**Hand-over after the customer visit**

The customer is a consumer drone brand that has its products made under contract. It wants a development quadcopter, sold almost ready to fly, for universities and software developers. They add their own flight controller, receiver and battery. Plan for 6,000 a year. It is a middle-priced product: users crash it and buy spares, so cost matters, but it must look and fly like serious equipment.

- **Size:** 500 mm between diagonally opposite motors. With propellers turning it must stay inside a 700 mm square launch pad, and stand no higher than 320 mm.
- **Mass:** at most 1.2 kg without battery and payload.
- **Load:** 1.5 kg of payload plus a 0.5 kg battery, with full thrust at least 1.5 times the laden weight. Up to 0.6 kg of the payload may sit at the nose, the rest balanced about the middle.
- **Endurance:** 15 minutes' hover without payload on 5,000 mAh.
- **Battery:** four-cell lithium polymer, 14.8 V, XT60 plug, changed by hand. Pulling its plug must stop every motor.
- **Cameras:** existing gimbals clamp to two round 10 mm rails, 60 mm between centres. They need 170 mm from the rails down to the ground.
- **Nose equipment:** small computers with M2.5 holes on 86 x 58 and 58 x 49 mm, or a satellite receiver mast with M2.5 screws on a circle of 22 to 38 mm.
- **Flight controller:** up to 75 x 45 mm, taped down at the centre. It takes throttle signals from three-way servo plugs.
- **Landing:** firm landings on hard ground, fully laden, taken as 3 g.
- **Service:** broken arms and legs are replaced with hand tools.

Use is outdoors in dry weather. Processes and suppliers are open.

---

**1. Loads first**

Laden mass is 1.07 + 1.5 + 0.5 = 3.07 kg, or 30.1 N, so each of four rotors hovers at 7.5 N. Three cases size the frame:
- One motor at its full 13 N. The arm clamp's middle lies 77 mm from the centre, so it sees 13 x (250 - 77) = 2.25 N m.
- A 3 g landing on two skids: 45 N on each.
- 0.6 kg at the nose, which loads the front motors.

**2. Four rotors in an X, with 254 mm propellers**

A plus layout puts a rotor in front of the nose camera; the X leaves the nose open. Neighbouring motors stand 353.6 mm apart, which leaves 100 mm between propeller circles.
- A 203 mm propeller at the same speed gives 13 x 0.8⁴ = 5.3 N, less than laden hover. It needs a faster motor, and 1 / 0.8 = 1.25 times the power for the same thrust.
- A 305 mm one fits the pad, but takes 1.2 times the torque for the same thrust: 0.125 N m in laden hover, more than the motor below is rated for.

The 2216 motor (920 rpm/V) peaks at 0.18 N m and is rated at 0.12. Laden hover takes 0.18 x 7.5 / 13 = 0.10 N m. With 0.6 kg at the nose, 108 mm ahead, each front rotor lifts 8.4 N at 0.117 N m. All 1.5 kg there would need 0.135 N m, so the nose limit is real.

The propellers screw onto M6 studs, right-hand on the counterclockwise motors and left-hand on the others, so that drive torque tightens them.

**3. Two thin plates instead of one**

A single 2 mm plate would take 2.25 N m over the clamp's 28.6 mm width: 2,250 / (28.6 x 2² / 6) = 118 MPa, before holes. Two plates with a 28 mm gap turn much of that moment into a push and pull of up to 75 N along the sheets. The gap also houses the power board and its plugs. The top plate's centre stays free for the flight controller.

**4. Arms that cannot twist**

A motor that leans sideways yaws the aircraft. Each 16 x 1 mm tube therefore has a 3 mm cross hole at both ends, filled by conical pips in the clamps. The pips set angle and length, so the saw cut does not matter.

At the root, two identical halves close on the tube between the plates. Four M3 x 38 screws pass through everything into flange lock nuts. At full thrust the moment puts at most 2,250 / 12 / 2 = 94 N on a screw. Bending in the tube is about 18 MPa at the pip hole, before the hole's own stress rise.

**5. A motor mount that hides the speed controller**

Controllers on the centre plates would crowd the power board and need three phase leads through each arm. Here each 20 A controller lies in the moulded housing under its motor, and only a supply pair and a signal pair run through the tube. A foam pad, squeezed from 7.5 to 6 mm, presses it into its cradle. The price is less cooling air, and the motor mount must come off to reach it.

**6. Rails, pack and nose platform**

The two 10 mm rails hang in rubber rings, which damp motor vibration on its way to the camera. Four hangers fix the rails to the body and four carry the nose platform. Screwing the rails straight to the plate would save four hangers and their rings but pass the vibration on.

The battery board hangs from two clips between the body hangers. The clips are unfilled PA6, because their jaws spring 0.1 mm open on the rails. The pack is trimmed by moving it in its straps; the board cannot slide.

**7. Two legs with skids**

Four separate legs need four sockets and four tubes. Two legs, splayed 18 degrees, put the skids 243 mm apart. Each is pressed into a socket, crossed by one M3 screw, and pinched below in a slit tee. Foam sleeves meet the ground.

**8. Power that stops with one pull**

The pack plugs from below into an XT60 held in the bottom plate. From there 12 AWG leads feed a board with six XT30 outlets, two of them spare. There is no fuse, since a blown one would drop the aircraft. Laden hover draws about 30 A. Full throttle draws 4 x 17 = 68 A, above the XT60's 60 A, and nothing in the model holds it to short bursts yet. This stays open: either the throttle is capped at 60 A, which must still leave 45 N of thrust, or the customer has to be asked for a larger plug. The plugs' heating has to be tested, in laden hover too.

**9. Carbon-epoxy for plates and tubes**

Phenolic laminate routs and saws easily, keeps spares cheap and insulates under the live board. But it bears only about 130 MPa in bending. A laden landing would put 162 MPa into the bottom plate, and one motor at full thrust would leave a margin of only 1.25, too thin for a plate whose break drops the aircraft. Carbon-epoxy is about three times as strong, and stiffer. The sheet's cloth lies along the plate's sides and its diagonals in turn, because the legs bend it one way and the arms another; I take 400 MPa for it.

The price is dearer spares, and plates that conduct. Polyester films, 0.2 mm thick, therefore cover the bottom plate under the power board and the top plate under the flight controller. A film on the nose platform would close its slots, so a computer there has to stand on spacers. This is the largest trade-off in the design.

**Making, at 6,000 a year**

- Both centre plates, four motor plates and the platform and battery boards: routed from 2 mm carbon-epoxy sheet, with no bends or pockets. The tools are diamond-coated, and the dust is drawn off.
- Arms, legs, skids and rails: sawn carbon-epoxy tube; only arms and legs are drilled.
- Root clamps, housings, caps, sockets, tees, hangers, plug holder and propellers: injection moulded in PA6-GF30, with draft. One root clamp shape serves all eight places, 48,000 a year.
- Tees: the 0.4 mm slit is sawn after moulding, as mould steel that thin would not last.
- Hub nuts: turned from 6061-T6, then moulded into the propellers.
- Skid sleeves: moulded foam. Skid caps: moulded EPDM. Rail clips: moulded PA6. Controller pads: die-cut foam. Power board: FR4.
- Bought: motors, controllers, connectors, insulating films, rubber rings, straps, inserts and screws.

**Assembly and service**

1. Screw the motor to its plate, plug in the controller and stick it underneath. Feed the leads through the tube, lay it in the housing, close with plate and cap, and hook on the root clamps.
2. Build legs and skids.
3. Screw the clips to the battery board, push the rails endwise through them, then add hangers and platform.
4. Stick the power board's film on the bottom plate, then fit plug holder, power board, rails and legs to it.
5. Set in the arms, plug them in, add the top plate and tighten sixteen screws. A rest under each motor holds its arm until then. Stick the flight controller's film on top.
6. Spin on the propellers last.

Legs are unscrewed through key holes in the top plate; the screws' heads are too wide to follow the key out, so they stay in the gap. For an arm, the top plate and its sixteen screws come off, because the clamps key into both plates.

**Check against the brief**

- Motor spacing 500 mm: met.
- Pad: met, 353.6 + 254 = 608 mm square. Height: met, 280 mm.
- Mass: met by estimate, 1.07 kg; to be weighed. With phenolic laminate it would be 1.03 kg; 174 cm³ of plates and tubes at 1.6 instead of 1.4 g/cm³ add 35 g, and the films 2 g.
- Thrust: met by estimate at 13 N a rotor, 52 / 30.1 = 1.73. With 0.6 kg at the nose the front rotors have only 13 / 8.43 = 1.54 in hand, so the moulded propellers' thrust has to be measured.
- Nose load of 0.6 kg: not shown. 0.117 of 0.12 N m is too close for an estimate, and leaves out that the platform's own weight sits at the nose too. If the measured torque is higher, a stronger motor is needed.
- Endurance: to be tested. Ideal power is 21.4 W a rotor; at 50% overall efficiency that is 11.6 A, or about 21 minutes on 80% of the pack.
- Battery by hand, one plug stops all: met.
- Rails: met in size and height, 10 mm at 60 mm, 197 mm above ground. Outside the battery's place, only 29 mm of rail is free between body and nose hangers, 25 mm between the nose hangers, 11 mm at the front end and 51 mm at the rear, so a heavy payload has to be balanced fore and aft, and the fit of each gimbal's clamps has to be tested.
- Nose hole patterns and flight controller space: met. Throttle signals: met, one three-way servo plug for each motor. Mast: met for two, three or four evenly spaced screws. The platform has twelve slots, 30 degrees apart, because eight would miss the pattern of three; the price is webs of 1.9 mm at their narrowest, instead of 4.3.
- Laden landing: not settled, and to be tested. The skid stands 81.7 mm outboard of its socket's inner edge, so 45 N gives 3.68 N m there. Over the socket's 34 mm width that is 3,680 / (34 x 2² / 6) = 162 MPa in the bottom plate, more than phenolic laminate bears. Two screw holes leave 27.6 mm, and 3,680 / (27.6 x 2² / 6) = 200 MPa: half of carbon-epoxy's 400. The holes' own stress rise could use up that factor of two; it has to be worked out, and the plate made thicker if it does.
- Hand tools: met, with 2 and 2.5 mm hex keys, and a 5.5 mm spanner for the arms' nuts.
- Outdoors in dry weather: needs no seals, but the nylon parts need a grade that is stabilised against sunlight, not chosen yet.
- Cost: not costed; product and spares have to be priced before release.

Also to be tested: the bottom plate at full thrust, where I estimate a margin of 1.25 x 400 / 130 = 3.8 on one motor, and the controllers' temperature in their closed housings. The thrust test and a laden 3 g landing test have to be made on the carbon-epoxy parts before release.

design.py (build123d, millimetres) builds the pieces and their assembly, and ends with product, the parts list, where each made piece names the folder of its shop programs. Its other words: bodies: what moves as one, the first standing still; joins: how the copies of a body hold; joints: a tree, each at 0 in the pose drawn; cables: drawn only; order: each copy with the way it comes from, and how far; show: about six seconds of the product at work; carries: the load of its use; yearly: how many are made in a year; spec: the ratings, loads, sizes and flows of such a product; drives: what moves each axis; tools: tool points with their payload; balances: it walks, flies, swims or balances. Part 1 of 3:

FILE: design.py
"""500 mm carbon development quadcopter, almost ready to fly. The nose points to -y."""
import math

from build123d import *


# ---------------------------------------------------------------- main sizes
WHEELBASE = 500
GEAR_HEIGHT = 215  # floor to the underside of the bottom plate
SHEET = 2
PLATE_GAP = 28
DECK_Z = GEAR_HEIGHT + SHEET
ARM_Z = DECK_Z + PLATE_GAP / 2
TOP_Z = DECK_Z + PLATE_GAP
TUBE_D, SMALL_TUBE_D, TUBE_WALL = 16, 10, 1
M3_CLEAR, M25_CLEAR = 3.2, 2.7
SINK_D = 5.6  # ISO 10642 M2.5
DRAFT, LEAST_DRAFT, SHUT_OFF = 1, 0.6, 3.5  # edges along which the halves of a mould shut on each other lean by SHUT_OFF
LEAD_IN = 0.4
# brass heat-set inserts are drawn at the size of their holes; the knurl, 0.4 larger, melts into the wall
M25_INSERT_D, INSERT_L, INSERT_HOLE = 3.5, 4, 5
# motor number: (name of its axis, bearing of its arm, hand: 1 is counterclockwise from above, angle of its blades)
ROTORS = {1: ("front right", 225, 1, 124), 2: ("rear left", 45, 1, 152), 3: ("front left", 315, -1, 54), 4: ("rear right", 135, -1, 45)}

# ---------------------------------------------------------------- centre plates
PLATE, PLATE_CORNER, PLATE_R = 144, 87, 5  # the clipped corners lie PLATE_CORNER from the middle
CLAMP_AT = 77
CLAMP_SCREWS = (12, 22)  # along and across the arm
WINDOW, WINDOW_R = (10, 8), 1.5
TOP_SLOT, TOP_SLOT_Y = (30, 10), 58
TOP_HOLES = [(66, 20), (66, 0), (46, 20), (46, 0)]  # equipment, M3, in all four quarters
TOP_REAR_HOLES = [(23, 55.5), (37.5, 67)]
TOP_SMALL_HOLES, TOP_SMALL_D = [(22, 29), (22, -29), (10, 27), (13, -37.5)], 2.2
STACK_PITCH = 30.5  # flight stack standard
DECK_HOLE = (21, 29)
DECK_CENTRE_D, DECK_TIE, DECK_TIE_X = 6, (12, 3), 13
DECK_SLOT, DECK_SLOT_AT = (18, 10), (18, 63)
DECK_EGG = ((43, 8.3), (53.5, 4.5))  # cable opening: y and radius of its two ends

# ---------------------------------------------------------------- root clamps
CLAMP_L, CLAMP_W, CLAMP_SPLIT = 18, 28.6, 0.6
CLAMP_NOTCH_W, CLAMP_NOTCH_Y = 4.6, 10.2
COLLAR_D, COLLAR_X, INNER_COLLAR_X = 19.6, 14.5, -11.7
CLAMP_POCKETS = [(6.4, 0, 2.4, 15.2), (0, 6.7, 7.2, 3.4)]  # x, y, length, width
CLAMP_SKIN, BOSS_PLAY, BOSS_RIM, BOSS_RECESS = 2, 0.15, 1.1, 3.6
HOOK_X, HOOK_T, HOOK_Y, HOOK_W = 0.1, 0.9, 11.2, 2.1
HOOK_TOP, HOOK_ROOT, HOOK_CATCH, HOOK_TIP, HOOK_BARB, HOOK_PLAY = 9, 5.5, 1.7, -3.6, 0.5, 0.3
PIP_D, PIP_TIP, PIP_H, PIP_HOLE = 3.1, 2.6, 1.2, 3  # a cone that fills the tube's hole at the seat: it sets the motor upright, and keys the tube against pulling out
TUBE_END_PLAY = 0.4  # the pips place the tube, whatever its sawn length

# ---------------------------------------------------------------- arms; x from the motor axis, z from the tube axis
ARM_START, ARM_L = 66.5, 155
TUBE_END = ARM_START + ARM_L - WHEELBASE / 2
NECK_X, NECK_W, HEAD_R, HEAD_X = -57, 11, 17.8, 4.5
FLARE = ((-25, 25), (-5, 45))  # x and radius of the two bends between neck and head
RIM_Z, BELT_Z, BELLY_Z, FACET = 4, -5.5, -10.8, 6.2
MOUTH_R = 9.5
BARREL = ((NECK_X, MOUTH_R), (-45, 11.3), (-30, 13))  # the neck rounds off toward the tube
HOUSING_WALL, HOUSING_SPLIT, STEP_X = 1.8, 0.5, -21.5
ROOT_EAR, MID_EAR, POST, EAR_R = (-51, 12), (-26, 12), (14.3, 14.3), 3.2
ROOT_EAR_TOP, EAR_FOOT, EAR_EDGE = 3.5, -5.8, 0.5
EAR_PILOT = 2.1  # the 2.5 screws form their own thread in the housing's ears, two diameters deep
HEAD_ROOM = 5.1  # round the head of a 2.5 screw
POST_FOOT, POST_R = -6.5, 3.4
EAR_BLEND, POST_BLEND = 4, 1.6
SEAM_SLOT, SEAM_SLOT_X = (16, 1), -38.5  # the seam of housing and cap opens between the ears
PILLAR_FLATS, PILLAR_L, PILLAR_PLAY = 4, 8, 0.3  # a threaded pillar in each post takes a screw from either end
HOUSING_PIP_X = -40
BORE_END = STEP_X - 1.5  # the cap's bore ends at a wall that ties its two middle ears together
BELLY_STEP_X, BELLY_STEP = -20, 0.4
BELLY_MARKS = [(-3, 9), (2, 8), (7, 7)]  # x and length
FACET_SEAM, FACET_SEAM_W = ((BELLY_STEP_X, 5), (-18, 11.5), (-11, 16.5)), 0.5  # the step runs on over the facets as a fine groove
CAP_END, CAP_TOP, CAP_NOSE_W, CAP_NOSE_R = -19, 10.8, 8.2, 3
# x, half width, distance of the sloping flanks from the axis, height, radius of the shoulder and of the crown: round at the tube, softly flattened toward the motor
CAP_ROWS = [(NECK_X, MOUTH_R, MOUTH_R, MOUTH_R, 9.3, 9.3), (-50, 10.5, 10.3, 10.2, 7.5, 8.3), (-42, NECK_W, 10.9, 10.6, 4, 6.5),
            (-34, NECK_W, 11.2, CAP_TOP, 3, 6), (-26, NECK_W, 11.3, CAP_TOP, 3, 6), (CAP_END, NECK_W, 11.4, CAP_TOP, 3, 6)]
MOTOR_HOLES = (16, 19)  # the 16 x 19 M3 cross of 22-size motors
MOTOR_PLATE_BORE, MOTOR_PLATE_SLOT, MOTOR_PLATE_SLOT_X = 7.5, (16, 3), -14.8
LEAD_WINDOW_X, LEAD_WINDOW_R = 12, 14.5
ESC, ESC_X, ESC_Z, ESC_PLAY = (26, 14, 5), -13, -4.5, 0.3  # its place, and its play on each side in the cradle
ESC_RIBS, RIB_T, RIB_ROOT, ROOM_R = (-21, -5), 1.4, 1, 2  # x, thickness, root radius; radius of the hull's inside corners
# foam between motor plate and speed controller, squeezed from 7.5 to 6; it lies clear of the plate's cross slot, and narrows between the motor's screws
PAD, PAD_TIP, PAD_R, PAD_X = (8, 12, 7.5), 4, 1, -9
BULLET_D, BULLET_L, BULLET_PITCH, BULLET_RISE = 4, 5, 4.5, 0.4  # sockets for 3 mm bullet plugs, as far as they stand out
BULLET_PIN, BULLET_CUP = (3, 6.5), 4.5
BULLET_X, BULLET_Z = ESC_X + ESC[0] / 2 + BULLET_L, ESC_Z + BULLET_RISE
BULLETS = [k * BULLET_PITCH for k in (-1, 0, 1)]

# ---------------------------------------------------------------- motor 2216; z from its mounting face
MOTOR_D, MOTOR_H, BASE_H, BASE_FOOT_D = 28, 31, 4.8, 24
STATOR_D, STACK, STACK_Z, SLOTS, POLES = 22, 16, 8.5, 12, 14
BEARING, BEARING_Z, BEARING_TUBE_D = (4, 9, 4), (1.4, 22.5), 10.6  # 684ZZ
CAN_Z, CAN_TOP, CAN_WALL, AIR_GAP = 5.4, 27.5, 1, 0.25
SPOKES, STUD_D, STUD_L = 10, 6, 7.5
SLEEVE_PATH, SLEEVE_SECTION = ((11.5, 2.6), (14.5, 2.2), (16.4, -1.6)), (6, 2.6)

# ---------------------------------------------------------------- propeller 10 x 4.5; z from the middle of the hub
PROP_D, PROP_PITCH = 254, 114
HUB_D, HUB_H, NECK_H, NUT_PROUD = 16.5, 5.6, 5.5, 0.7
NUT_D, NUT_WAIST, NUT_FLATS, NUT_THREAD = 12.5, 11.2, 10, 9
NUT_BORE, NUT_WAIST_W = 10.7, 2.5
# radius, leading edge, trailing edge, height of the leading edge, thickness
BLADE = [(3, 5, -5.5, 0.8, 3.2), (8, 6, -8, 1, 3.1), (14, 7.6, -12.6, 1.5, 2.9), (21, 9.1, -16.8, 2, 2.7), (29, 9.9, -18.9, 2.2, 2.4), (39, 10.1, -18, 2.2, 2.2), (52, 9.7, -16, 2.2, 2),
         (68, 8.9, -13.6, 2.2, 1.8), (85, 8, -11, 2.2, 1.6), (102, 6.9, -8.6, 2.1, 1.4), (115, 6, -6.7, 2, 1.3), (122, 5.2, -5.7, 2, 1.2), (125.5, 3.2, -5.2, 1.8, 1.1), (PROP_D / 2, 0.2, -5, 1.4, 1)]
ROOT_TWIST = (9, 13, 19.5)  # blade angle at the hub, at the next station, and the most that it reaches
BLADE_EDGE, BLADE_CAMBER = 0.3, 0.035  # thickness of the trailing edge; camber as a share of the chord
BLADE_TAIL, BLADE_WALL = 1, 0.85  # the blade keeps a wall that the melt fills up to its tail, which curves in to the trailing edge
CHORD_STEPS = (0, 0.15, 0.3, 0.45, 0.6, 0.75, 0.9, 1)  # squared, they are shares of the chord, close together round the nose

# ---------------------------------------------------------------- landing gear
LEG_X, LEG_ANGLE, LEG_SCREWS = 56, 18, (25, 27)
FLANGE, FLANGE_T, INSERT_D = (32.4, 34), 4, 4
FLANGE_WAIST, FLANGE_RECESS, SOCKET_BLEND = 26, 14, 1.4  # across the two recesses between the screws, and their length
SOCKET_D, SOCKET_L, SOCKET_FLOOR = 20, 17, 2.5
SOCKET_BORE = 15.9  # the leg is pressed in, 0.1 tight, up to a shoulder
CROSS_AT, CROSS_SEAT = 9, 9.2
WEB_T, WEB_L, WEB_PLAY = 5.6, 13, 0.2  # stands inside the leg, so that the cross screw cannot crush it
LEG_TOP, LEG_L = 1.3, 199
SKID_L, FOAM_D, FOAM_L, FOAM_GROOVES, GROOVE_W, GROOVE_DEPTH = 250, 19, 93, 5, 4.4, 1.5
FOAM_BORE = 9.5  # stretched onto the skid
LEG_RUN = (GEAR_HEIGHT - FLANGE_T - FOAM_D / 2) / math.cos(math.radians(LEG_ANGLE))
TEE_BAR_D, TEE_L, TEE_H, TEE_SLIT = 14, 39, 26.5, 0.4  # the slit is too fine for a mould's steel, and is sawn
TEE_ROWS = [(-2, 6.5, 9.2), (5, 8.3, 9.6), (12, 9.5, 9.9), (19, 9.8, 10)]  # z, and half the neck's width across and along the skid
TEE_BLEND, TEE_EDGE = 1.2, 0.6
TEE_FLOOR = round(LEG_RUN - LEG_TOP - LEG_L, 2)
TEE_LUG, TEE_LUG_R, TEE_LUG_W, TEE_LUG_NUT = (12.4, 21.2), 4, 8.6, 2.6
TEE_SCREW_Z, TEE_SEAT, TEE_NUT_SEAT, TEE_NUT_POCKET = 7.8, 7.2, 6.4, 5.2  # the pockets take ISO 4032 M2.5
TEE_CORES, TEE_CORE_Y, TEE_CORE_Z = (8, 3), 4.4, 6.5  # two pockets under the leg keep the walls even
NUT_POCKET = 5.7  # across flats, for ISO 4032 M3
SKID_CAP_D, SKID_CAP_L, SKID_CAP_END, SKID_CAP_BORE = 12.2, 14, 1.5, 9.5

# ---------------------------------------------------------------- rails and payload
RAIL_X, RAIL_L, RAIL_Y, RAIL_DROP = 30, 250, -18, 13  # 10 mm rails 60 apart, the gimbal standard
RAIL_Z = GEAR_HEIGHT - RAIL_DROP
HANGER_Y, HANGER_W, HANGER_T, HANGER_BORE, HANGER_SCREWS = 50, 20, 6, 16, 14
HANGER_MIDDLE_D, HANGER_CORE_DEPTH = 4.5, 3.4
RING_D, RING_W, RING_BORE = 18, 11.4, 9.3  # squeezed by a tenth between rail and hanger
PLATFORM, PLATFORM_Y, PLATFORM_R, PLATFORM_HANGERS = (93, 65), -108, 4, 36
PLATFORM_NOTCH, PLATFORM_NOTCH_X, PLATFORM_BORE = 20, 26, 10
PLATFORM_SLOT, PLATFORM_SLOT_AT = (14, 3), 15
PLATFORM_HOLES = [(43, 29), (12.5, 29), (40, 24.5), (18, 24.5)]  # computer patterns 86 x 58 and 58 x 49, M2.5
BATTERY_BOARD, BATTERY_END_W, BATTERY_TAPER, BATTERY_Z = (52, 99), 41, (31, 39), 170.5
BATTERY_SCREWS = (26, 80)
STRAP_SLOT, STRAP_SLOT_X, STRAP_Y = (23, 3), (13.5, 22), 18.5
CLIP_T, CLIP_FOOT, CLIP_RIB, CLIP_BOSS_H = 9.2, 16.3, 2.2, 7  # each jaw presses 0.3 into the rubber ring beside it
CLIP_D, CLIP_BORE = 13.8, 9.9  # the jaws spring 0.1 open on the rails
CLIP_MOUTH, CLIP_LEAN, CLIP_RAMP = 7, -10, 20  # too narrow for the rail, and turned down, so that the upper lip hooks well over it
CLIP_DROP = RAIL_Z - BATTERY_Z - SHEET
STRAP_W, STRAP_T = 20, 1.6
BUCKLE, BUCKLE_WIRE = ((-22.5, -24), (-16, -30)), 1.6  # x, z of its two bars, from the battery board

# ---------------------------------------------------------------- battery lead and its holder; z from the top of the bottom plate
XT60, XT60_KEY, XT60_SHROUD, XT60_CONTACT = (15.5, 8.2), 2.2, 0.9, 3.5  # AMASS XT60: section, chamfer on the minus side, wall, pins
XT60_MALE_L, XT60_FEMALE_L, XT60_NOSE, XT60_CUP = 16, 8, 7.5, (5, 6)  # cups with their sleeves
HOLDER, HOLDER_AT, HOLDER_MOUTH, HOLDER_TOP = (12.8, 18.4), (46, 30), -17.5, 3.3
HOLDER_NECK, HOLDER_WINDOW, HOLDER_PLAY = (11, 17.4), (11.2, 19.9), 0.15  # the window leaves the tongues room to spring
HOLDER_HOOK, HOLDER_SLIT_Z, HOLDER_TONGUE = (16, 0.6), -13, 6.3  # length and overhang; root of the slits; width between them there
HOLDER_LEDGE, HOLDER_CATCH = (0.55, 0.8), 0.6  # reach under the XT60 and thickness; reach over its back
HOLDER_SEAT = HOLDER_MOUTH + HOLDER_LEDGE[1]

# ---------------------------------------------------------------- distribution board
PDB, PDB_T, PDB_PITCH, PDB_LIFT = 52, 1.6, 45, 5
PDB_Z = DECK_Z + PDB_LIFT
FILM_T, FILM_WAIST, TOP_FILM = 0.2, 37, (80, 50)  # insulation on the carbon plates; the waist passes between the standoffs
XT30_PITCH, XT30_PIN, XT30_TABS, XT30_TAB_HOLE = 5, 1.9, (11, 5), 1  # AMASS XT30PW-F
XT60_PITCH, XT60_PIN, XT60_TABS, XT60_TAB_SLOT = 7.2, 2.7, (13.5, 6), (1.7, 0.6)  # AMASS XT60PW-M
OUTLET_AT, SIDE_OUTLET_Y, FRONT_OUTLET_X, INLET_Y = 18.2, 9.5, 7.6, 10
INLET_BACK, INLET_MOUTH = 2.15, 16.35  # from its pins
# x, y and turn of each outlet (its mouth points to +y before the turn): those of motors 1 to 4, then two spares
OUTLETS = [(-OUTLET_AT, -SIDE_OUTLET_Y, 90), (OUTLET_AT, SIDE_OUTLET_Y, -90), (OUTLET_AT, -SIDE_OUTLET_Y, -90), (-OUTLET_AT, SIDE_OUTLET_Y, 90), (-FRONT_OUTLET_X, -OUTLET_AT, 180), (FRONT_OUTLET_X, -OUTLET_AT, 180)]
XT30_H, XT30_NOSE, XT30_TAIL = 5.2, (8, 14), 21.5
BATTERY_WIRE, PHASE_WIRE, POWER_WIRE, SIGNAL_WIRE, TWIST = 4.4, 1.8, 2.3, 1.2, 20  # 12, 20, 18 and 26 AWG
PHASE_TURN_X, PHASE_BEND, POWER_BEND, SIGNAL_BEND, BATTERY_BEND = 20, 5.6, 10.5, 9, 13.5
BATTERY_LEAD, BATTERY_LEAD_Z = {"red": (1, (25, 54)), "black": (-1, (27, 59.5))}, ARM_Z + 7.5  # side, and where it turns toward the holder
POWER_LOOP = [(51, 9.5, -4.8), (51, -12, 2), (29, -12, 3), (29, 29, -2)]  # motor 2's pair passes inside the battery lead; z from the arms
# motor number: colour of its flag, where the flag sits, the way it points, where the servo plug hangs
TAILS = {1: ("red", (-13, 84, 197), 0, (-16, 85, 165)), 2: ("blue", (21, 90, 195), 180, (29, 92, 157)), 3: ("yellow", (14, 80, 198), 180, (15, 81, 167)), 4: ("green", (-23, 91, 186), 0, (-20, 93, 155))}
FLAG, SERVO_PLUG = (15, 12), (7.8, 2.6, 14)

BOTTOM = (Align.CENTER, Align.CENTER, Align.MIN)
TOP = (Align.CENTER, Align.CENTER, Align.MAX)
FLIP = Rot(180, 0, 0)


def both(points):
    """The points and their mirror images across x = 0."""
    return sorted({(s * x, y) for x, y in points for s in (1, -1)})


def quarters(points):
    """The points in all four quarters."""
    return sorted({(x, s * y) for x, y in both(points) for s in (1, -1)})


def grid(pitch):
    return quarters([(pitch[0] / 2, pitch[1] / 2)])


def sides(x, y):
    return [(x, y), (x, -y)]


LEG_HOLES = both([(LEG_X + x, y) for x, y in grid(LEG_SCREWS)])
BODY_HANGERS = quarters([(RAIL_X, HANGER_Y)])
PLATFORM_HANGER_SPOTS = quarters([(RAIL_X, PLATFORM_HANGERS / 2)])
BODY_HANGER_HOLES = [(x + s * HANGER_SCREWS / 2, y) for x, y in BODY_HANGERS for s in (-1, 1)]
PLATFORM_SCREWS = [(x + s * HANGER_SCREWS / 2, y) for x, y in PLATFORM_HANGER_SPOTS for s in (-1, 1)]
MOTOR_SCREWS = [(r / 2 * math.cos(math.radians(a)), r / 2 * math.sin(math.radians(a))) for r, a in zip(MOTOR_HOLES * 2, range(45, 360, 90))]
EAR_SCREWS = sides(*ROOT_EAR) + sides(*MID_EAR)
PAD_CORNERS = [(-PAD[0] / 2, -PAD[1] / 2), (PAD[0] / 2, -PAD_TIP / 2), (PAD[0] / 2, PAD_TIP / 2), (-PAD[0] / 2, PAD[1] / 2)]
TEE_LUGS = [(s * TEE_LUG[0], TEE_LUG[1]) for s in (1, -1)]


# ================================================================ plates
def centre_plate_outline():
    """What both centre plates share: clipped corners, clamp windows and clamp screw holes."""
    with BuildSketch() as outline:
        Rectangle(PLATE, PLATE)
        Rectangle(2 * PLATE_CORNER, 2 * PLATE_CORNER, rotation=45, mode=Mode.INTERSECT)
        fillet(outline.vertices(), PLATE_R)
        with PolarLocations(CLAMP_AT, 4, 45):
            RectangleRounded(*WINDOW, WINDOW_R, mode=Mode.SUBTRACT)
            with GridLocations(*CLAMP_SCREWS, 2, 2):
                Circle(M3_CLEAR / 2, mode=Mode.SUBTRACT)
    return outline.sketch


def make_top_plate():
    outline = centre_plate_outline()
    with BuildPart() as plate:
        with BuildSketch():
            add(outline)
            with Locations(sides(0, TOP_SLOT_Y)):
                SlotOverall(*TOP_SLOT, mode=Mode.SUBTRACT)
            # equipment holes, and a way for the key to the leg and hanger screws
            with Locations(quarters(TOP_HOLES) + both(TOP_REAR_HOLES) + LEG_HOLES + BODY_HANGER_HOLES):
                Circle(M3_CLEAR / 2, mode=Mode.SUBTRACT)
            with Locations(both(TOP_SMALL_HOLES)):
                Circle(TOP_SMALL_D / 2, mode=Mode.SUBTRACT)
        extrude(amount=SHEET)
    return plate.part


def tapered_slot(a, a_radius, b, b_radius):
    """Two circles on the y axis and the tangents between them."""
    sin = (a_radius - b_radius) / (b - a)
    cos = math.sqrt(1 - sin * sin)
    with BuildSketch() as slot:
        with BuildLine():
            first = ThreePointArc((-a_radius * cos, a + a_radius * sin), (0, a - a_radius), (a_radius * cos, a + a_radius * sin))
            second = ThreePointArc((b_radius * cos, b + b_radius * sin), (0, b + b_radius), (-b_radius * cos, b + b_radius * sin))
            Line(first @ 1, second @ 0)
            Line(second @ 1, first @ 0)
        make_face()
    return slot.sketch


def make_bottom_plate():
    outline, egg = centre_plate_outline(), tapered_slot(*DECK_EGG[0], *DECK_EGG[1])
    with BuildPart() as plate:
        with BuildSketch():
            add(outline)
            with PolarLocations(0, 2):
                add(egg, mode=Mode.SUBTRACT)
            with Locations(quarters([DECK_SLOT_AT])):
                SlotOverall(*DECK_SLOT, mode=Mode.SUBTRACT)
            with Locations(both([(DECK_TIE_X, 0)])):
                SlotOverall(*DECK_TIE, rotation=90, mode=Mode.SUBTRACT)
            Circle(DECK_CENTRE_D / 2, mode=Mode.SUBTRACT)
            with Locations(both([(LEG_X, 0)])):
                Circle(TUBE_D / 2, mode=Mode.SUBTRACT)
            with Locations(LEG_HOLES + grid((PDB_PITCH, PDB_PITCH)) + grid((STACK_PITCH, STACK_PITCH)) + quarters([DECK_HOLE])):
                Circle(M3_CLEAR / 2, mode=Mode.SUBTRACT)
            with Locations(BODY_HANGER_HOLES):
                Circle(M25_CLEAR / 2, mode=Mode.SUBTRACT)
            with Locations(BODY_HANGERS):
                Circle(HANGER_MIDDLE_D / 2, mode=Mode.SUBTRACT)
            with Locations(HOLDER_AT):
                RectangleRounded(*HOLDER_WINDOW, WINDOW_R, mode=Mode.SUBTRACT)
        extrude(amount=SHEET)
    return plate.part


def make_platform_board():
    with BuildPart() as board:
        with BuildSketch() as outline:
            Rectangle(*PLATFORM)
            with Locations(both([(PLATFORM[0] / 2, 0)])):
                RectangleRounded(PLATFORM[0] - 2 * PLATFORM_NOTCH_X, PLATFORM_NOTCH, 2 * PLATFORM_R, mode=Mode.SUBTRACT)
            fillet([v for v in outline.vertices() if abs(v.X) > PLATFORM[0] / 2 - 0.1], PLATFORM_R)
            Circle(PLATFORM_BORE / 2, mode=Mode.SUBTRACT)
            with PolarLocations(PLATFORM_SLOT_AT, 12):  # for masts on two, three or four screws
                SlotOverall(*PLATFORM_SLOT, mode=Mode.SUBTRACT)
            with Locations(quarters(PLATFORM_HOLES)):
                Circle(M25_CLEAR / 2, mode=Mode.SUBTRACT)
            with Locations(PLATFORM_HANGER_SPOTS):
                Circle(HANGER_MIDDLE_D / 2, mode=Mode.SUBTRACT)
        extrude(amount=SHEET)
        with Locations([(x, y, SHEET) for x, y in PLATFORM_SCREWS]):
            CounterSinkHole(M25_CLEAR / 2, SINK_D / 2, counter_sink_angle=90)
    return board.part


def make_battery_board():
    """The countersunk face, z = SHEET, looks down at the battery."""
    side = [(BATTERY_END_W / 2, BATTERY_BOARD[1] / 2), (BATTERY_END_W / 2, BATTERY_TAPER[1]), (BATTERY_BOARD[0] / 2, BATTERY_TAPER[0])]
    half = [(x, -y) for x, y in side] + side[::-1]
    with BuildPart() as board:
        with BuildSketch() as outline:
            Polygon(*half, *[(-x, -y) for x, y in half], align=None)
            fillet(outline.vertices(), PLATFORM_R)
            with Locations(quarters([(x, STRAP_Y) for x in STRAP_SLOT_X])):
                SlotOverall(*STRAP_SLOT, rotation=90, mode=Mode.SUBTRACT)
        extrude(amount=SHEET)
        with Locations([(x, y, SHEET) for x, y in grid(BATTERY_SCREWS)]):
            CounterSinkHole(M25_CLEAR / 2, SINK_D / 2, counter_sink_angle=90)
    return board.part


def spoon(inset=0.0, start=NECK_X - 2, z=0.0):
    """Plan of the motor housing and its plate: a straight neck that flares into a round head."""
    (neck_x, neck_r), (head_x, head_r) = FLARE
    half_turn = math.atan2(HEAD_R - NECK_W, head_x - neck_x) / 2
    shift, neck, head = inset * math.tan(half_turn), NECK_W - inset, HEAD_R - inset
    side = [(HEAD_X, head), (head_x + shift, head), (neck_x + shift, neck), (2 * NECK_X, neck)]
    with BuildSketch() as plan:
        Polygon(*side, *[(x, -y) for x, y in side[::-1]], align=None)
        fillet([v for v in plan.vertices() if abs(v.X - neck_x - shift) < 0.01], neck_r + inset)
        fillet([v for v in plan.vertices() if abs(v.X - head_x - shift) < 0.01], head_r - inset)
        with BuildLine():
            nose = ThreePointArc((HEAD_X, -head), (HEAD_X + head, 0), (HEAD_X, head))
            Line(nose @ 1, nose @ 0)
        make_face()
        split(bisect_by=Plane.YZ.offset(start))
    return plan.face().moved(Pos(0, 0, z))


def make_motor_plate():
    plan = spoon(start=MID_EAR[0])
    with BuildSketch() as window:
        with Locations((HEAD_X, 0)):
            Circle(LEAD_WINDOW_R)
        split(bisect_by=Plane.YZ.offset(LEAD_WINDOW_X))
        Rectangle(4 * HEAD_R, 19, mode=Mode.INTERSECT)
        fillet(window.vertices(), 1.5)
    with BuildPart() as plate:
        with BuildSketch() as outline:
            add(plan)
            with Locations(sides(*MID_EAR) + sides(*POST)):
                Circle(EAR_R)
            # the notch takes the nose of the cap
            with Locations((CAP_END + 0.3, 0)):
                RectangleRounded(20, 2 * (MID_EAR[1] - EAR_R), 2.5, align=(Align.MAX, Align.CENTER), mode=Mode.SUBTRACT)
            roots = [v for v in outline.vertices() if abs(v.Y) > NECK_W and any(abs(math.dist((v.X, abs(v.Y)), ear) - EAR_R) < 0.01 and v.X > MID_EAR[0] for ear in (MID_EAR, POST))]
            fillet(roots, 1.3)
            with Locations(sides(*MID_EAR) + sides(*POST)):
                Circle(M25_CLEAR / 2, mode=Mode.SUBTRACT)
            with Locations(MOTOR_SCREWS):
                Circle(M3_CLEAR / 2, mode=Mode.SUBTRACT)
            Circle(MOTOR_PLATE_BORE / 2, mode=Mode.SUBTRACT)
            with Locations((MOTOR_PLATE_SLOT_X, 0)):
                SlotOverall(*MOTOR_PLATE_SLOT, rotation=90, mode=Mode.SUBTRACT)
            add(window.sketch, mode=Mode.SUBTRACT)
        extrude(amount=SHEET)
    return plate.part


# ================================================================ tubes, along z from 0
ARM_HOLES = (CLAMP_AT - ARM_START, ARM_L + HOUSING_PIP_X - TUBE_END)
LEG_HOLE = CROSS_AT - LEG_TOP


def tube(d, length, holes=(), hole_d=0):
    with BuildPart() as part:
        with BuildSketch():
            Circle(d / 2)
            Circle(d / 2 - TUBE_WALL, mode=Mode.SUBTRACT)
        extrude(amount=length)
        for z in holes:
            with Locations((0, 0, z)):
                Cylinder(hole_d / 2, 2 * d, rotation=(0, 90, 0), mode=Mode.SUBTRACT)
    return part.part


def make_arm_tube():
    return tube(TUBE_D, ARM_L, ARM_HOLES, PIP_HOLE)


def make_leg_tube():
    return tube(TUBE_D, LEG_L, [LEG_HOLE], M3_CLEAR)


def make_skid_tube():
    return tube(SMALL_TUBE_D, SKID_L)


def make_rail():
    return tube(SMALL_TUBE_D, RAIL_L)


# ================================================================ blue mouldings
def make_root_clamp():
    """The upper half, about the tube's axis (x) and the middle of its four screws. Turned over, it is the lower half."""
    split_z, face_z, bore = CLAMP_SPLIT / 2, PLATE_GAP / 2, TUBE_D / 2
    lean = COLLAR_D / 2 * math.tan(math.radians(DRAFT))
    with BuildPart() as pockets:
        with BuildSketch(Plane.XY.offset(face_z)):
            for x, y, length, width in CLAMP_POCKETS:
                with Locations(quarters([(x, y)])):
                    RectangleRounded(length, width, 0.8)
        extrude(amount=-face_z + 1, taper=DRAFT)
        Cylinder(bore + CLAMP_SKIN, 2 * CLAMP_L, rotation=(0, 90, 0), mode=Mode.SUBTRACT)
    with BuildPart() as collars:
        with BuildSketch():
            r, foot = COLLAR_D / 2, CLAMP_L / 2
            Polygon((INNER_COLLAR_X - 1, 0), (COLLAR_X + 1, 0), (COLLAR_X + 1, r - 1.6), (COLLAR_X - 0.6, r), (foot + 1.1, r), (foot - 0.5, r + 1.6), (0, r + 1.6), (0, r - 0.3), (INNER_COLLAR_X - 1, r - 0.3), align=None)
        revolve(axis=Axis.X)
        with BuildSketch(Plane.XZ):
            Polygon((INNER_COLLAR_X, split_z), (COLLAR_X, split_z), (COLLAR_X - lean, face_z - 1), (INNER_COLLAR_X + lean, face_z - 1), align=None)
        extrude(amount=CLAMP_W, both=True, mode=Mode.INTERSECT)
        Box(CLAMP_L - 2, CLAMP_W, PLATE_GAP, mode=Mode.SUBTRACT)
    with BuildPart() as clamp:
        with BuildSketch(Plane.XY.offset(split_z)) as plan:
            Rectangle(CLAMP_L, CLAMP_W)
            chamfer(plan.vertices().group_by(Axis.X)[0], 1.8)
            fillet(plan.vertices().group_by(Axis.X)[-1], 1.6)
            with Locations(sides(0, CLAMP_W / 2)):
                Rectangle(CLAMP_NOTCH_W, CLAMP_W - 2 * CLAMP_NOTCH_Y, mode=Mode.SUBTRACT)
            chamfer([v for v in plan.vertices() if abs(v.Y) > CLAMP_W / 2 - 0.1 and abs(v.X) < CLAMP_NOTCH_W], 0.8)
        extrude(amount=face_z - split_z, taper=DRAFT)
        add(collars.part)
        # gusset over the outer collar
        with BuildSketch(Plane.XZ):
            Polygon((CLAMP_L / 2 - 1, bore + 1), (COLLAR_X - 1.2, bore + 1), (COLLAR_X - 1.3, COLLAR_D / 2), (CLAMP_L / 2 - 1, face_z - 1), align=None)
        extrude(amount=0.7, both=True)
        add(pockets.part, mode=Mode.SUBTRACT)
        # the boss keys into the plate's window
        boss = [size - 2 * BOSS_PLAY for size in WINDOW]
        with BuildSketch(Plane.XY.offset(face_z)):
            RectangleRounded(*boss, WINDOW_R)
        extrude(amount=SHEET, taper=2 * DRAFT)
        with BuildSketch(Plane.XY.offset(face_z + SHEET)):
            RectangleRounded(boss[0] - 2 * BOSS_RIM, boss[1] - 2 * BOSS_RIM, 0.8)
        extrude(amount=-BOSS_RECESS, taper=3 * DRAFT, mode=Mode.SUBTRACT)
        # tube seat with a lead-in, a lip over the tube's cut edge, and the pip
        with BuildSketch():
            stop = ARM_START - CLAMP_AT - TUBE_END_PLAY
            Polygon((-CLAMP_L, 0), (CLAMP_L, 0), (CLAMP_L, bore + LEAD_IN), (COLLAR_X, bore + LEAD_IN), (COLLAR_X - 2 * LEAD_IN, bore), (stop, bore), (stop, bore - TUBE_WALL), (-CLAMP_L, bore - TUBE_WALL), align=None)
        revolve(axis=Axis.X, mode=Mode.SUBTRACT)
        with Locations((0, 0, bore - PIP_H)):
            Cone(PIP_TIP / 2, PIP_D / 2, PIP_H + 0.3, align=BOTTOM)
        with BuildSketch(Plane.XY.offset(split_z)):
            with GridLocations(*CLAMP_SCREWS, 2, 2):
                Circle(M3_CLEAR / 2)
        extrude(amount=face_z, taper=-LEAST_DRAFT, mode=Mode.SUBTRACT)
        # a hook on one side and its catch on the other keep the pair on the tube until the screws are in
        back, barb = HOOK_X + HOOK_T, -HOOK_CATCH - HOOK_PLAY
        with BuildPart():
            with BuildSketch(Plane.XZ.offset(-HOOK_Y)):
                Polygon((back, HOOK_TOP), (HOOK_X, HOOK_TOP), (HOOK_X, barb), (HOOK_X - HOOK_BARB, barb), (HOOK_X - HOOK_BARB, barb - 0.3), (HOOK_X + 0.2, HOOK_TIP), (back, HOOK_TIP), align=None)
            extrude(amount=-HOOK_W)
            with BuildSketch(Plane.YZ):  # it tapers toward its barb
                Polygon((HOOK_Y, HOOK_ROOT), (HOOK_Y, HOOK_TIP), (HOOK_Y + (HOOK_ROOT - HOOK_TIP) * math.tan(math.radians(SHUT_OFF)), HOOK_TIP), align=None)
            extrude(amount=CLAMP_NOTCH_W, both=True, mode=Mode.SUBTRACT)
        with Locations((HOOK_X, CLAMP_NOTCH_Y - 0.5, HOOK_ROOT)):
            Box(HOOK_T, HOOK_Y - CLAMP_NOTCH_Y + 0.5, HOOK_TOP - HOOK_ROOT, align=Align.MIN)
        with Locations((HOOK_X - 0.1, -CLAMP_NOTCH_Y + 0.5, split_z)):
            Box(CLAMP_NOTCH_W / 2 + 0.5, HOOK_Y + HOOK_W - CLAMP_NOTCH_Y + 0.5, HOOK_CATCH - split_z, align=(Align.MAX, Align.MAX, Align.MIN))
    return clamp.part


def barrel():
    """The round envelope of the housing's neck, with draft on its end."""
    lean = BARREL[0][1] * math.tan(math.radians(DRAFT))
    with BuildPart() as envelope:
        with BuildSketch():
            with BuildLine():
                ThreePointArc(*BARREL)
                Polyline(BARREL[-1], (-15, 30), (30, 30), (30, 0), (NECK_X, 0), BARREL[0])
            make_face()
        revolve(axis=Axis.X)
        with BuildSketch(Plane.XZ):
            Polygon((NECK_X + 0.05, 0), (NECK_X + 0.05 + 2 * lean, 20), (NECK_X - 2, 20), (NECK_X - 2, -20), (NECK_X + 0.05 + 2 * lean, -20), align=None)
        extrude(amount=20, both=True, mode=Mode.SUBTRACT)
    return envelope.part


def hull(wall=0.0, start=NECK_X - 2, top=RIM_Z):
    """The housing's boat shape, or the room inside it: upright sides, a facet all round and a flat belly."""
    draft = math.tan(math.radians(DRAFT))
    facet = math.atan2(FACET, BELT_Z - BELLY_Z)
    belt, floor = BELT_Z + wall * math.tan(facet / 2), BELLY_Z + wall
    levels = [(wall + (RIM_Z - top) * draft, top), (wall + (RIM_Z - belt) * draft, belt), (FACET + wall * math.tan(math.pi / 4 - facet / 2), floor)]
    plans = [spoon(inset, start + (top - z) * draft, z) for inset, z in levels]
    with BuildPart() as boat:
        loft(plans, ruled=True)
    return boat.part


def hull_room(wall):
    """The room inside the housing, with round corners along its floor and its belt."""
    with BuildPart() as room:
        add(hull(wall, TUBE_END + 2, RIM_Z + 1))
        fillet([e for e in room.edges() if e.bounding_box().max.Z < 0 and e.bounding_box().size.Z < 0.01 and e.bounding_box().size.X > 0.5], ROOM_R)
    return room.part


def cradle():
    """Two notched ribs that the speed controller lies in, and a sill at its outer end. Their roots are rounded into floor and sides"""
    tops = {**{x: ESC_Z + 1 for x in ESC_RIBS}, ESC_X + ESC[0] / 2 + ESC_PLAY + RIB_T / 2: BULLET_Z - BULLET_D / 2 - 0.05}
    room = hull_room(HOUSING_WALL - 0.05)
    with BuildPart() as bays:
        add(room)
        with BuildSketch(Plane.XY.offset(BELLY_Z)):
            with Locations([(x, 0) for x in tops]):
                Rectangle(RIB_T + 0.1, 4 * HEAD_R)
        extrude(amount=2 * TUBE_D, taper=LEAST_DRAFT, mode=Mode.SUBTRACT)
    on_rib = lambda edge: any(all(abs((edge @ t).X - x) < RIB_T for t in (0, 0.5, 1)) for x in tops)
    rounded = [bay.fillet(RIB_ROOT, [e for e in bay.edges() if on_rib(e) and e.center().Z < RIM_Z]) for bay in bays.solids()]
    with BuildPart() as ribs:
        for x, top in tops.items():
            with Locations((x, 0, BELLY_Z)):
                Box(RIB_T + 3 * RIB_ROOT, 2 * HEAD_R, top - BELLY_Z, align=BOTTOM)
        add(rounded, mode=Mode.SUBTRACT)
        with BuildSketch(Plane.XY.offset(ESC_Z - ESC[2] / 2)):
            with Locations((ESC_X, 0)):
                Rectangle(ESC[0] + 2 * ESC_PLAY, ESC[1] + 2 * ESC_PLAY)
        extrude(amount=ESC[2], taper=-2 * DRAFT, mode=Mode.SUBTRACT)
    return ribs.part


def tube_seat():
    """The bore of housing and cap: lead-in, seat, a shoulder over the tube's cut edge, and draft on its end."""
    bore = TUBE_D / 2
    lean = bore * math.tan(math.radians(DRAFT))
    with BuildPart() as seat:
        with BuildSketch():
            Polygon((NECK_X - 1, 0), (STEP_X, 0), (STEP_X, bore - TUBE_WALL), (TUBE_END + TUBE_END_PLAY, bore - TUBE_WALL), (TUBE_END + TUBE_END_PLAY, bore), (NECK_X + 2 * LEAD_IN, bore), (NECK_X, bore + LEAD_IN), (NECK_X - 1, bore + LEAD_IN), align=None)
        revolve(axis=Axis.X)
        with BuildSketch(Plane.XZ):
            Polygon((BORE_END, 0), (BORE_END - lean, -bore), (0, -bore), (0, bore), (BORE_END - lean, bore), align=None)
        extrude(amount=bore, both=True, mode=Mode.SUBTRACT)
    return seat.part


def ears(ear, way, height):
    """A pair of screw ears, from the split face up or down to that height. They widen toward the neck, and blend into it on the side that way points to."""
    (x, y), foot, splay = ear, math.copysign(HOUSING_SPLIT / 2, height), math.radians(10)
    with BuildPart() as pair:
        for z in (foot, height):
            inset = abs(z - foot) * math.tan(math.radians(DRAFT))
            r, wall, blend = EAR_R - inset, NECK_W - 0.5 - inset, EAR_BLEND + inset
            rise, root = wall + blend - y, y - TUBE_D / 3
            centre, hollow = Vector(x, y), Vector(x + way * math.sqrt((r + blend) ** 2 - rise**2), y + rise)
            start, turn = centre + Vector(-way * math.cos(splay), math.sin(splay)) * r, centre + (hollow - centre).normalized() * r
            flank = start.X - way * (start.Y - root) * math.tan(splay)
            with BuildSketch(Plane.XY.offset(z)):
                with BuildLine():
                    Polyline((flank, 0), (flank, root), start)
                    ThreePointArc(start, (x, y + r), turn)
                    RadiusArc(turn, (hollow.X, wall), -way * blend)
                    Polyline((hollow.X, wall), (hollow.X + way * 4, wall - 2), (hollow.X + way * 4, 0))
                    mirror(about=Plane.XZ)
                make_face()
        loft(ruled=True)
        if height != RIM_Z:  # the edges are rounded, except where the motor plate lies on them
            fillet([e for e in pair.edges() if abs(e.center().Z - height) < 0.01 and abs(e.center().Y) > root + 0.1], EAR_EDGE)
    return pair.part


def seam_slots():
    """The wider part of the seam, on both sides of the neck."""
    with BuildPart() as slots:
        with BuildSketch(Plane.XZ.offset(NECK_W - 0.8)):
            with Locations((SEAM_SLOT_X, 0)):
                SlotOverall(*SEAM_SLOT)
        extrude(amount=3)
        mirror(about=Plane.XZ)
    return slots.part

def make_motor_housing():
    split_z = -HOUSING_SPLIT / 2
    outside, room, ribs, envelope, seat, slots = hull(), hull_room(HOUSING_WALL), cradle(), barrel(), tube_seat(), seam_slots()
    ear_pairs = [ears(ROOT_EAR, 1, EAR_FOOT), ears(MID_EAR, -1, EAR_FOOT)]
    with BuildPart() as seam:
        with BuildSketch(Plane.XY.offset(BELT_Z - 0.1)):
            with BuildLine(mode=Mode.PRIVATE) as line:
                ThreePointArc(*FACET_SEAM)
            SlotArc(line.edges()[0], FACET_SEAM_W)
            mirror(about=Plane.XZ)
        extrude(amount=BELLY_Z, dir=(0, 0, 1))
        add(outside.moved(Pos(0, 0, BELLY_STEP - 0.05)), mode=Mode.SUBTRACT)
    with BuildPart() as housing:
        add(outside)
        add(envelope, mode=Mode.INTERSECT)
        add(ear_pairs)
        # the posts blend into the head
        with BuildSketch(Plane.XY.offset(RIM_Z)) as head:
            with Locations((HEAD_X, 0)):
                Circle(HEAD_R - 0.1)
            with Locations(sides(*POST)):
                Circle(POST_R - 0.1)
            fillet([v for v in head.vertices() if abs(math.hypot(v.X - HEAD_X, v.Y) - HEAD_R + 0.1) < 0.01 and abs(v.Y) > 1], POST_BLEND)
        extrude(amount=BELT_Z - RIM_Z + 0.1, taper=DRAFT)
        add(room.cut(ribs), mode=Mode.SUBTRACT)
        with Locations([(x, y, EAR_FOOT + 0.2) for x, y in sides(*MID_EAR)]):
            Cone(EAR_R - 0.5, EAR_R - 0.6, split_z - EAR_FOOT - 0.2, align=BOTTOM)  # closes the wall round the screw
        with Locations([(x, y, POST_FOOT) for x, y in sides(*POST)]):
            Cone(POST_R - 0.15, POST_R, RIM_Z - POST_FOOT, align=BOTTOM)
            Cone(EAR_R - 0.3, EAR_R - 0.5, 5, align=TOP, mode=Mode.SUBTRACT)  # seat of the screw's head
            Cylinder(M25_CLEAR / 2, RIM_Z - POST_FOOT, align=BOTTOM, mode=Mode.SUBTRACT)
        with BuildSketch(Plane.XY.offset(RIM_Z)):
            with Locations(sides(*POST)):
                RegularPolygon((PILLAR_FLATS + PILLAR_PLAY) / 2, 6, major_radius=False)
        extrude(amount=-PILLAR_L, taper=LEAST_DRAFT, mode=Mode.SUBTRACT)
        # the neck is cut down to the split line for the cap
        with BuildSketch(Plane.XZ):
            Polygon((NECK_X - 3, split_z), (STEP_X, split_z), (STEP_X + 0.4, RIM_Z + 1), (NECK_X - 3, RIM_Z + 1), align=None)
        extrude(amount=HEAD_R, both=True, mode=Mode.SUBTRACT)
        add([seat, slots, seam.part], mode=Mode.SUBTRACT)
        with Locations((HOUSING_PIP_X, 0, PIP_H - TUBE_D / 2)):
            Cone(PIP_D / 2, PIP_TIP / 2, PIP_H + 0.3, align=TOP)
        # a fine step across the belly, and three marks
        with BuildSketch(Plane.XZ):
            Polygon((BELLY_STEP_X, BELLY_Z + BELLY_STEP), (BELLY_STEP_X - 12, BELLY_Z - 0.1), (BELLY_STEP_X + 0.1, BELLY_Z - 0.1), align=None)
        extrude(amount=HEAD_R, both=True, mode=Mode.SUBTRACT)
        with BuildSketch(Plane.XY.offset(BELLY_Z)):
            for x, length in BELLY_MARKS:
                with Locations((x, 0)):
                    SlotOverall(length, 1.6, rotation=90)
        extrude(amount=BELLY_STEP, mode=Mode.SUBTRACT)
        # pilot holes, each with a lead-in, for the four screws that clamp the tube
        with Locations([(x, y, split_z) for x, y in EAR_SCREWS]):
            CounterSinkHole(EAR_PILOT / 2, M25_CLEAR / 2, -EAR_FOOT, 90)
    return housing.part


def cap_section(x, half, flank, top, shoulder_r, crown_r):
    """Across the cap at x: drafted sides, flanks at 45 degrees and a flat crown, all run together by large radii."""
    draft, reach = math.tan(math.radians(DRAFT)), flank * math.sqrt(2)
    shoulder = (reach - half) / (1 - draft)
    side = [(half + draft, -1), (reach - shoulder, shoulder), (reach - top, top)]
    with BuildSketch() as section:
        Polygon(*side, *[(-y, z) for y, z in side[::-1]], align=None)
        for z, radius in ((shoulder, shoulder_r), (top, crown_r)):
            fillet([v for v in section.vertices() if abs(v.Y - z) < 0.001], radius)
    return Plane.YZ.offset(x) * section.face()


def make_clamp_cap():
    split_z, lean = HOUSING_SPLIT / 2, CAP_TOP * math.tan(math.radians(DRAFT))
    sections, seat, slots = [cap_section(*row) for row in CAP_ROWS], tube_seat(), seam_slots()
    ear_pairs = [ears(ROOT_EAR, 1, ROOT_EAR_TOP), ears(MID_EAR, -1, RIM_Z)]
    with BuildPart() as cap:
        loft(sections)
        # seen from the side: a drafted end at the tube, and a round nose that reaches over the housing's rim
        with BuildSketch(Plane.XZ) as side:
            Polygon((NECK_X + 0.05, split_z), (STEP_X - 0.3, split_z), (STEP_X + 0.1, RIM_Z + 0.1), (CAP_END - 0.05, RIM_Z + 0.1), (CAP_END - 0.05 - lean, CAP_TOP + 0.2), (NECK_X + 0.05 + lean, CAP_TOP + 0.2), align=None)
            fillet(side.vertices().group_by(Axis.Y)[-1].sort_by(Axis.X)[-1], CAP_NOSE_R)
        extrude(amount=HEAD_R, both=True, mode=Mode.INTERSECT)
        add(ear_pairs)
        # the nose stands in the notch of the motor plate, whose horns lie on the middle ears
        with BuildSketch(Plane.XY.offset(RIM_Z)):
            with Locations((MID_EAR[0], 0)):
                Rectangle(20, 40, align=(Align.MIN, Align.CENTER))
            with Locations((CAP_END + 0.1, 0)):
                RectangleRounded(20, 2 * CAP_NOSE_W, CAP_NOSE_R, align=(Align.MAX, Align.CENTER), mode=Mode.SUBTRACT)
            with Locations(sides(*MID_EAR)):
                Circle(MID_EAR[1] - CAP_NOSE_W + 0.2)
        extrude(amount=CAP_TOP, taper=-2 * DRAFT, mode=Mode.SUBTRACT)
        # the heads stand proud on the root ears, each beside a scallop in the flank
        with Locations([(x, y, ROOT_EAR_TOP) for x, y in sides(*ROOT_EAR)]):
            Cone(HEAD_ROOM / 2, HEAD_ROOM / 2 + 4 * lean, CAP_TOP, align=BOTTOM, mode=Mode.SUBTRACT)
        add([seat, slots], mode=Mode.SUBTRACT)
        with Locations((HOUSING_PIP_X, 0, TUBE_D / 2 - PIP_H)):
            Cone(PIP_TIP / 2, PIP_D / 2, PIP_H + 0.3, align=BOTTOM)
        with Locations(EAR_SCREWS):
            Cylinder(M25_CLEAR / 2, 2 * CAP_TOP, mode=Mode.SUBTRACT)
    return cap.part


def make_controller_pad():
    """Closed-cell foam, adhesive on both faces, at its free thickness"""
    with BuildPart() as pad:
        with BuildSketch() as plan:
            Polygon(*PAD_CORNERS, align=None)
            fillet(plan.vertices(), PAD_R)
        extrude(amount=PAD[2])
    return pad.part


# ================================================================ propellers
def blade_line(station):
    """Points along the camber line at a station, from the leading to the trailing edge, each with half the thickness there."""
    radius, lead, trail, lead_z, thick = BLADE[station]
    chord = lead - trail
    angle = min(math.atan2(PROP_PITCH, 2 * math.pi * radius), math.radians(ROOT_TWIST[min(station, 2)]))
    line = []
    for t in [step**2 * (1 - BLADE_TAIL / chord) for step in CHORD_STEPS] + [1]:
        share = min(t / (1 - BLADE_TAIL / chord), 1)
        body = math.sqrt(share) * (BLADE_WALL + (2.6 * thick - 1.5 * BLADE_WALL) * (1 - share))
        z = lead_z - t * chord * math.tan(angle) + 4 * BLADE_CAMBER * chord * t * (1 - t) * min(station, 2) / 2
        line.append((lead - t * chord, z, (BLADE_EDGE if t == 1 else body) / 2))
    return line


def blade_section(station, hand):
    """The aerofoil: one curve round the nose, and two that run on from it to the trailing edge."""
    radius, line = BLADE[station][0], blade_line(station)
    (*upper, upper_end), (*lower, lower_end) = ([Vector(radius, hand * y, z + side * half) for y, z, half in line] for side in (1, -1))
    body = Edge.make_spline(upper[:0:-1] + lower, parameters=[1 - step for step in CHORD_STEPS[:0:-1]] + [1 + step for step in CHORD_STEPS])
    tails = [Edge.make_bezier(start, start + way * BLADE_TAIL / 2, end) for start, way, end in ((lower[-1], body % 1, lower_end), (upper[-1], -(body % 0), upper_end))]
    return Face(Wire([body, tails[0], Edge.make_line(lower_end, upper_end), tails[1]]))


def make_hub_nut(thread=True):
    """Moulded into the hub; its neck seats on the motor. M6 x 1, right or left hand. z = 0 is the middle of the hub."""
    foot, top, step = -HUB_H / 2 - NECK_H, HUB_H / 2 + NUT_PROUD, NUT_WAIST_W / 2
    with BuildPart() as nut:
        with BuildSketch(Plane.XZ) as profile:
            Polygon((0, foot), (NUT_D / 2, foot), (NUT_D / 2, -step), (NUT_WAIST / 2, -step), (NUT_WAIST / 2, step), (NUT_D / 2, step), (NUT_D / 2, top), (0, top), align=None)
            chamfer([v for v in profile.vertices() if v.X > 1 and abs(v.Y) > step + 0.1], 0.3)
        revolve(axis=Axis.Z)
        Box(2 * NUT_D, NUT_FLATS, 4 * NUT_D, mode=Mode.INTERSECT)
        if thread:
            with Locations((0, 0, foot)):
                Cylinder(STUD_D / 2, NUT_THREAD, align=BOTTOM, mode=Mode.SUBTRACT)
                Cylinder(STUD_D / 2 - 0.5, NUT_BORE, align=BOTTOM, mode=Mode.SUBTRACT)
    return nut.part


def propeller(hand):
    sections, nut = [blade_section(k, hand) for k in range(len(BLADE))], make_hub_nut(thread=False)
    with BuildPart() as blade:
        loft(sections)
    with BuildPart() as prop:
        Cylinder(HUB_D / 2, HUB_H)
        fillet(prop.edges().filter_by(GeomType.CIRCLE), 1.3)
        with PolarLocations(0, 2):
            add(blade.part)
        add(nut, mode=Mode.SUBTRACT)
    return prop.part


def make_propeller_ccw():
    return propeller(1)


def make_propeller_cw():
    return propeller(-1)


# ================================================================ landing gear
def make_leg_socket(drilled=True):
    """z = 0 is the underside of the flange; the leg leans out toward +x."""
    leg = Plane.XY.rotated((0, -LEG_ANGLE, 0))
    half_x, half_y = FLANGE[0] / 2, FLANGE[1] / 2
    lean = half_y * math.tan(math.radians(LEAST_DRAFT))
    with BuildPart() as bore:
        with BuildSketch(Plane(leg.origin, leg.x_dir, -leg.y_dir)):
            r, shoulder = SOCKET_BORE / 2, TUBE_D / 2 - TUBE_WALL - 2 * WEB_PLAY
            Polygon((0, -SOCKET_L - 1), (r + LEAD_IN, -SOCKET_L - 1), (r + LEAD_IN, -SOCKET_L), (r, -SOCKET_L + 2 * LEAD_IN), (r, -LEG_TOP), (shoulder, -LEG_TOP), (shoulder - 0.1, 6), (0, 6), align=None)
        revolve(axis=Axis(leg.origin, leg.z_dir))
        split(bisect_by=Plane.XY.offset(FLANGE_T - SOCKET_FLOOR + 0.05), keep=Keep.BOTTOM)
    with BuildPart() as web:
        with Locations(leg.offset(-WEB_L)):
            Cylinder((TUBE_D - WEB_PLAY) / 2 - TUBE_WALL, WEB_L + 6, align=BOTTOM)
        chamfer(web.edges().filter_by(GeomType.CIRCLE).sort_by(Axis.Z)[0], 2 * LEAD_IN)
        with BuildSketch(leg):
            Rectangle(WEB_T + 0.2, TUBE_D)
        extrude(amount=WEB_L, both=True, taper=LEAST_DRAFT, mode=Mode.INTERSECT)
        split(bisect_by=Plane.XY.offset(FLANGE_T - 1), keep=Keep.BOTTOM)
    with BuildPart() as socket:
        with Locations(leg.offset(-SOCKET_L)):
            Cylinder(SOCKET_D / 2, SOCKET_L + 6, align=BOTTOM)
        chamfer(socket.edges().filter_by(GeomType.CIRCLE).sort_by(Axis.Z)[0], 0.6)
        split(bisect_by=Plane.XY.offset(1), keep=Keep.BOTTOM)
        with Locations((0, 0, 0.25)):  # the socket blends into its flange
            Cylinder(FLANGE_WAIST / 2 - 0.2, 1, align=BOTTOM)
        fillet(socket.edges().filter_by(GeomType.ELLIPSE), SOCKET_BLEND)
        with BuildPart():
            with BuildSketch() as plan:
                quarter = [(half_x - lean, half_y), (FLANGE_RECESS / 2 + 2.5, half_y), (FLANGE_RECESS / 2, FLANGE_WAIST / 2)]
                side = [(half_x, 0), *quarter, *[(-x, y) for x, y in quarter[::-1]]]
                Polygon(*side, *[(-x, -y) for x, y in side], align=None)
                fillet([v for v in plan.vertices() if abs(v.Y) > 1], 3)
            extrude(amount=FLANGE_T)
            with BuildSketch(Plane.YZ):
                Polygon((0, 0), (half_y + 1, lean), (half_y + 1, FLANGE_T), (-half_y - 1, FLANGE_T), (-half_y - 1, lean), align=None)
            extrude(amount=FLANGE[0], both=True, mode=Mode.INTERSECT)
        with BuildSketch(Plane.XZ):
            Polygon((9.5, 1), (12.5, -9.5), (14.3, -9), (half_x - 0.5, 1), align=None)
        extrude(amount=1, both=True)  # rib on the outside
        cross = Plane(leg.z_dir * -CROSS_AT, leg.x_dir, -leg.y_dir)
        add(bore.part, mode=Mode.SUBTRACT)
        with Locations(cross):
            Cylinder(M3_CLEAR / 2, 2 * SOCKET_D, mode=Mode.SUBTRACT)
        with BuildSketch(cross.offset(CROSS_SEAT)):
            Circle(2.9)
        extrude(amount=3, mode=Mode.SUBTRACT)
        with BuildSketch(cross.offset(-CROSS_SEAT)):
            RegularPolygon(NUT_POCKET / 2, 6, major_radius=False)
        extrude(amount=-3, mode=Mode.SUBTRACT)
        add(web.part)
        if drilled:
            with Locations(cross):
                Cylinder(M3_CLEAR / 2, TUBE_D, mode=Mode.SUBTRACT)
            with GridLocations(*LEG_SCREWS, 2, 2):
                Cylinder(INSERT_D / 2, 2 * FLANGE_T + 1, mode=Mode.SUBTRACT)
    return socket.part


def make_tee(slit=True):
    """The skid runs along y, the leg stands along z, and +x is outboard. One slit through both seats; three screws draw it shut."""
    with BuildPart() as lugs:
        with BuildSketch(Plane.YZ):
            with Locations((0, TEE_LUG[1])):
                SlotCenterToCenter(2 * TEE_LUG[0], 2 * TEE_LUG_R)
        extrude(amount=TEE_LUG_W / 2, both=True, taper=DRAFT)
        fillet([e for e in lugs.edges() if abs(e.center().X) > TEE_LUG_W / 2 - 0.01], TEE_EDGE)
    with BuildPart() as tee:
        for z, across, along in TEE_ROWS + [(TEE_H, *TEE_ROWS[-1][1:])]:
            with BuildSketch(Plane.XY.offset(z)):
                Ellipse(across, along)
        loft()
        fillet(tee.edges().group_by(Axis.Z)[-1], TEE_EDGE)
        Cylinder(TEE_BAR_D / 2, TEE_L, rotation=(90, 0, -90))
        fillet(tee.edges(Select.NEW), TEE_BLEND)
        add(lugs.part)
        fillet(tee.edges(Select.NEW), TEE_EDGE)
        # seats of leg and skid, each with a lead-in
        with Locations((0, 0, TEE_H)):
            CounterSinkHole(TUBE_D / 2, TUBE_D / 2 + LEAD_IN, TEE_H - TEE_FLOOR, 90)
        for way in (1, -1):
            with Locations(Plane((0, way * TEE_L / 2, 0), z_dir=(0, way, 0))):
                CounterSinkHole(SMALL_TUBE_D / 2, SMALL_TUBE_D / 2 + LEAD_IN, TEE_L / 2, 90)
        with BuildSketch(Plane.XY.offset(TEE_FLOOR)):
            with Locations(sides(0, TEE_CORE_Y)):
                SlotOverall(*TEE_CORES)
        extrude(amount=TEE_CORE_Z - TEE_FLOOR, taper=DRAFT, mode=Mode.SUBTRACT)
        # the heads of the lug screws stand proud inboard, their nuts lie in hexagons outboard; the middle screw goes the other way
        with BuildSketch(Plane.YZ):
            with Locations(TEE_LUGS + [(0, TEE_SCREW_Z)]):
                Circle(M25_CLEAR / 2)
        extrude(amount=SOCKET_D, both=True, mode=Mode.SUBTRACT)
        for spots, seat, turn in ((TEE_LUGS, TEE_LUG_NUT, 30), ([(0, TEE_SCREW_Z)], -TEE_NUT_SEAT, 0)):
            with BuildSketch(Plane.YZ.offset(seat)):
                with Locations(spots):
                    RegularPolygon(TEE_NUT_POCKET / 2, 6, major_radius=False, rotation=turn)
            extrude(amount=math.copysign(5, seat), taper=-DRAFT, mode=Mode.SUBTRACT)
        with BuildSketch(Plane.YZ.offset(TEE_SEAT)):
            with Locations((0, TEE_SCREW_Z)):
                Circle(HEAD_ROOM / 2)
        extrude(amount=5, taper=-DRAFT, mode=Mode.SUBTRACT)
        if slit:
            Box(TEE_SLIT, 2 * TEE_L, 2 * TEE_H, align=BOTTOM, mode=Mode.SUBTRACT)
    return tee.part


def make_skid_sleeve():
    pitch = FOAM_L / (FOAM_GROOVES + 1)
    groove_r = (GROOVE_W**2 / 4 + GROOVE_DEPTH**2) / (2 * GROOVE_DEPTH)
    with BuildPart() as sleeve:
        with BuildSketch(Plane.XZ) as profile:
            with Locations((FOAM_BORE / 2, 0)):
                Rectangle((FOAM_D - FOAM_BORE) / 2, FOAM_L, align=Align.MIN)
            fillet(profile.vertices().group_by(Axis.X)[-1], GROOVE_DEPTH)
            with Locations([(FOAM_D / 2 - GROOVE_DEPTH + groove_r, pitch * k) for k in range(1, FOAM_GROOVES + 1)]):
                Circle(groove_r, mode=Mode.SUBTRACT)
        revolve(axis=Axis.Z)
    return sleeve.part


def make_skid_cap():
    """z = 0 is the end of the skid tube."""
    with BuildPart() as cap:
        with Locations((0, 0, SKID_CAP_END)):
            Cylinder(SKID_CAP_D / 2, SKID_CAP_L, align=TOP)
        fillet(cap.edges().group_by(Axis.Z)[-1], 1)
        with Locations(Plane((0, 0, SKID_CAP_END - SKID_CAP_L), z_dir=(0, 0, -1))):
            CounterSinkHole(SKID_CAP_BORE / 2, SMALL_TUBE_D / 2 + 0.2, SKID_CAP_L - SKID_CAP_END, 90)
    return cap.part
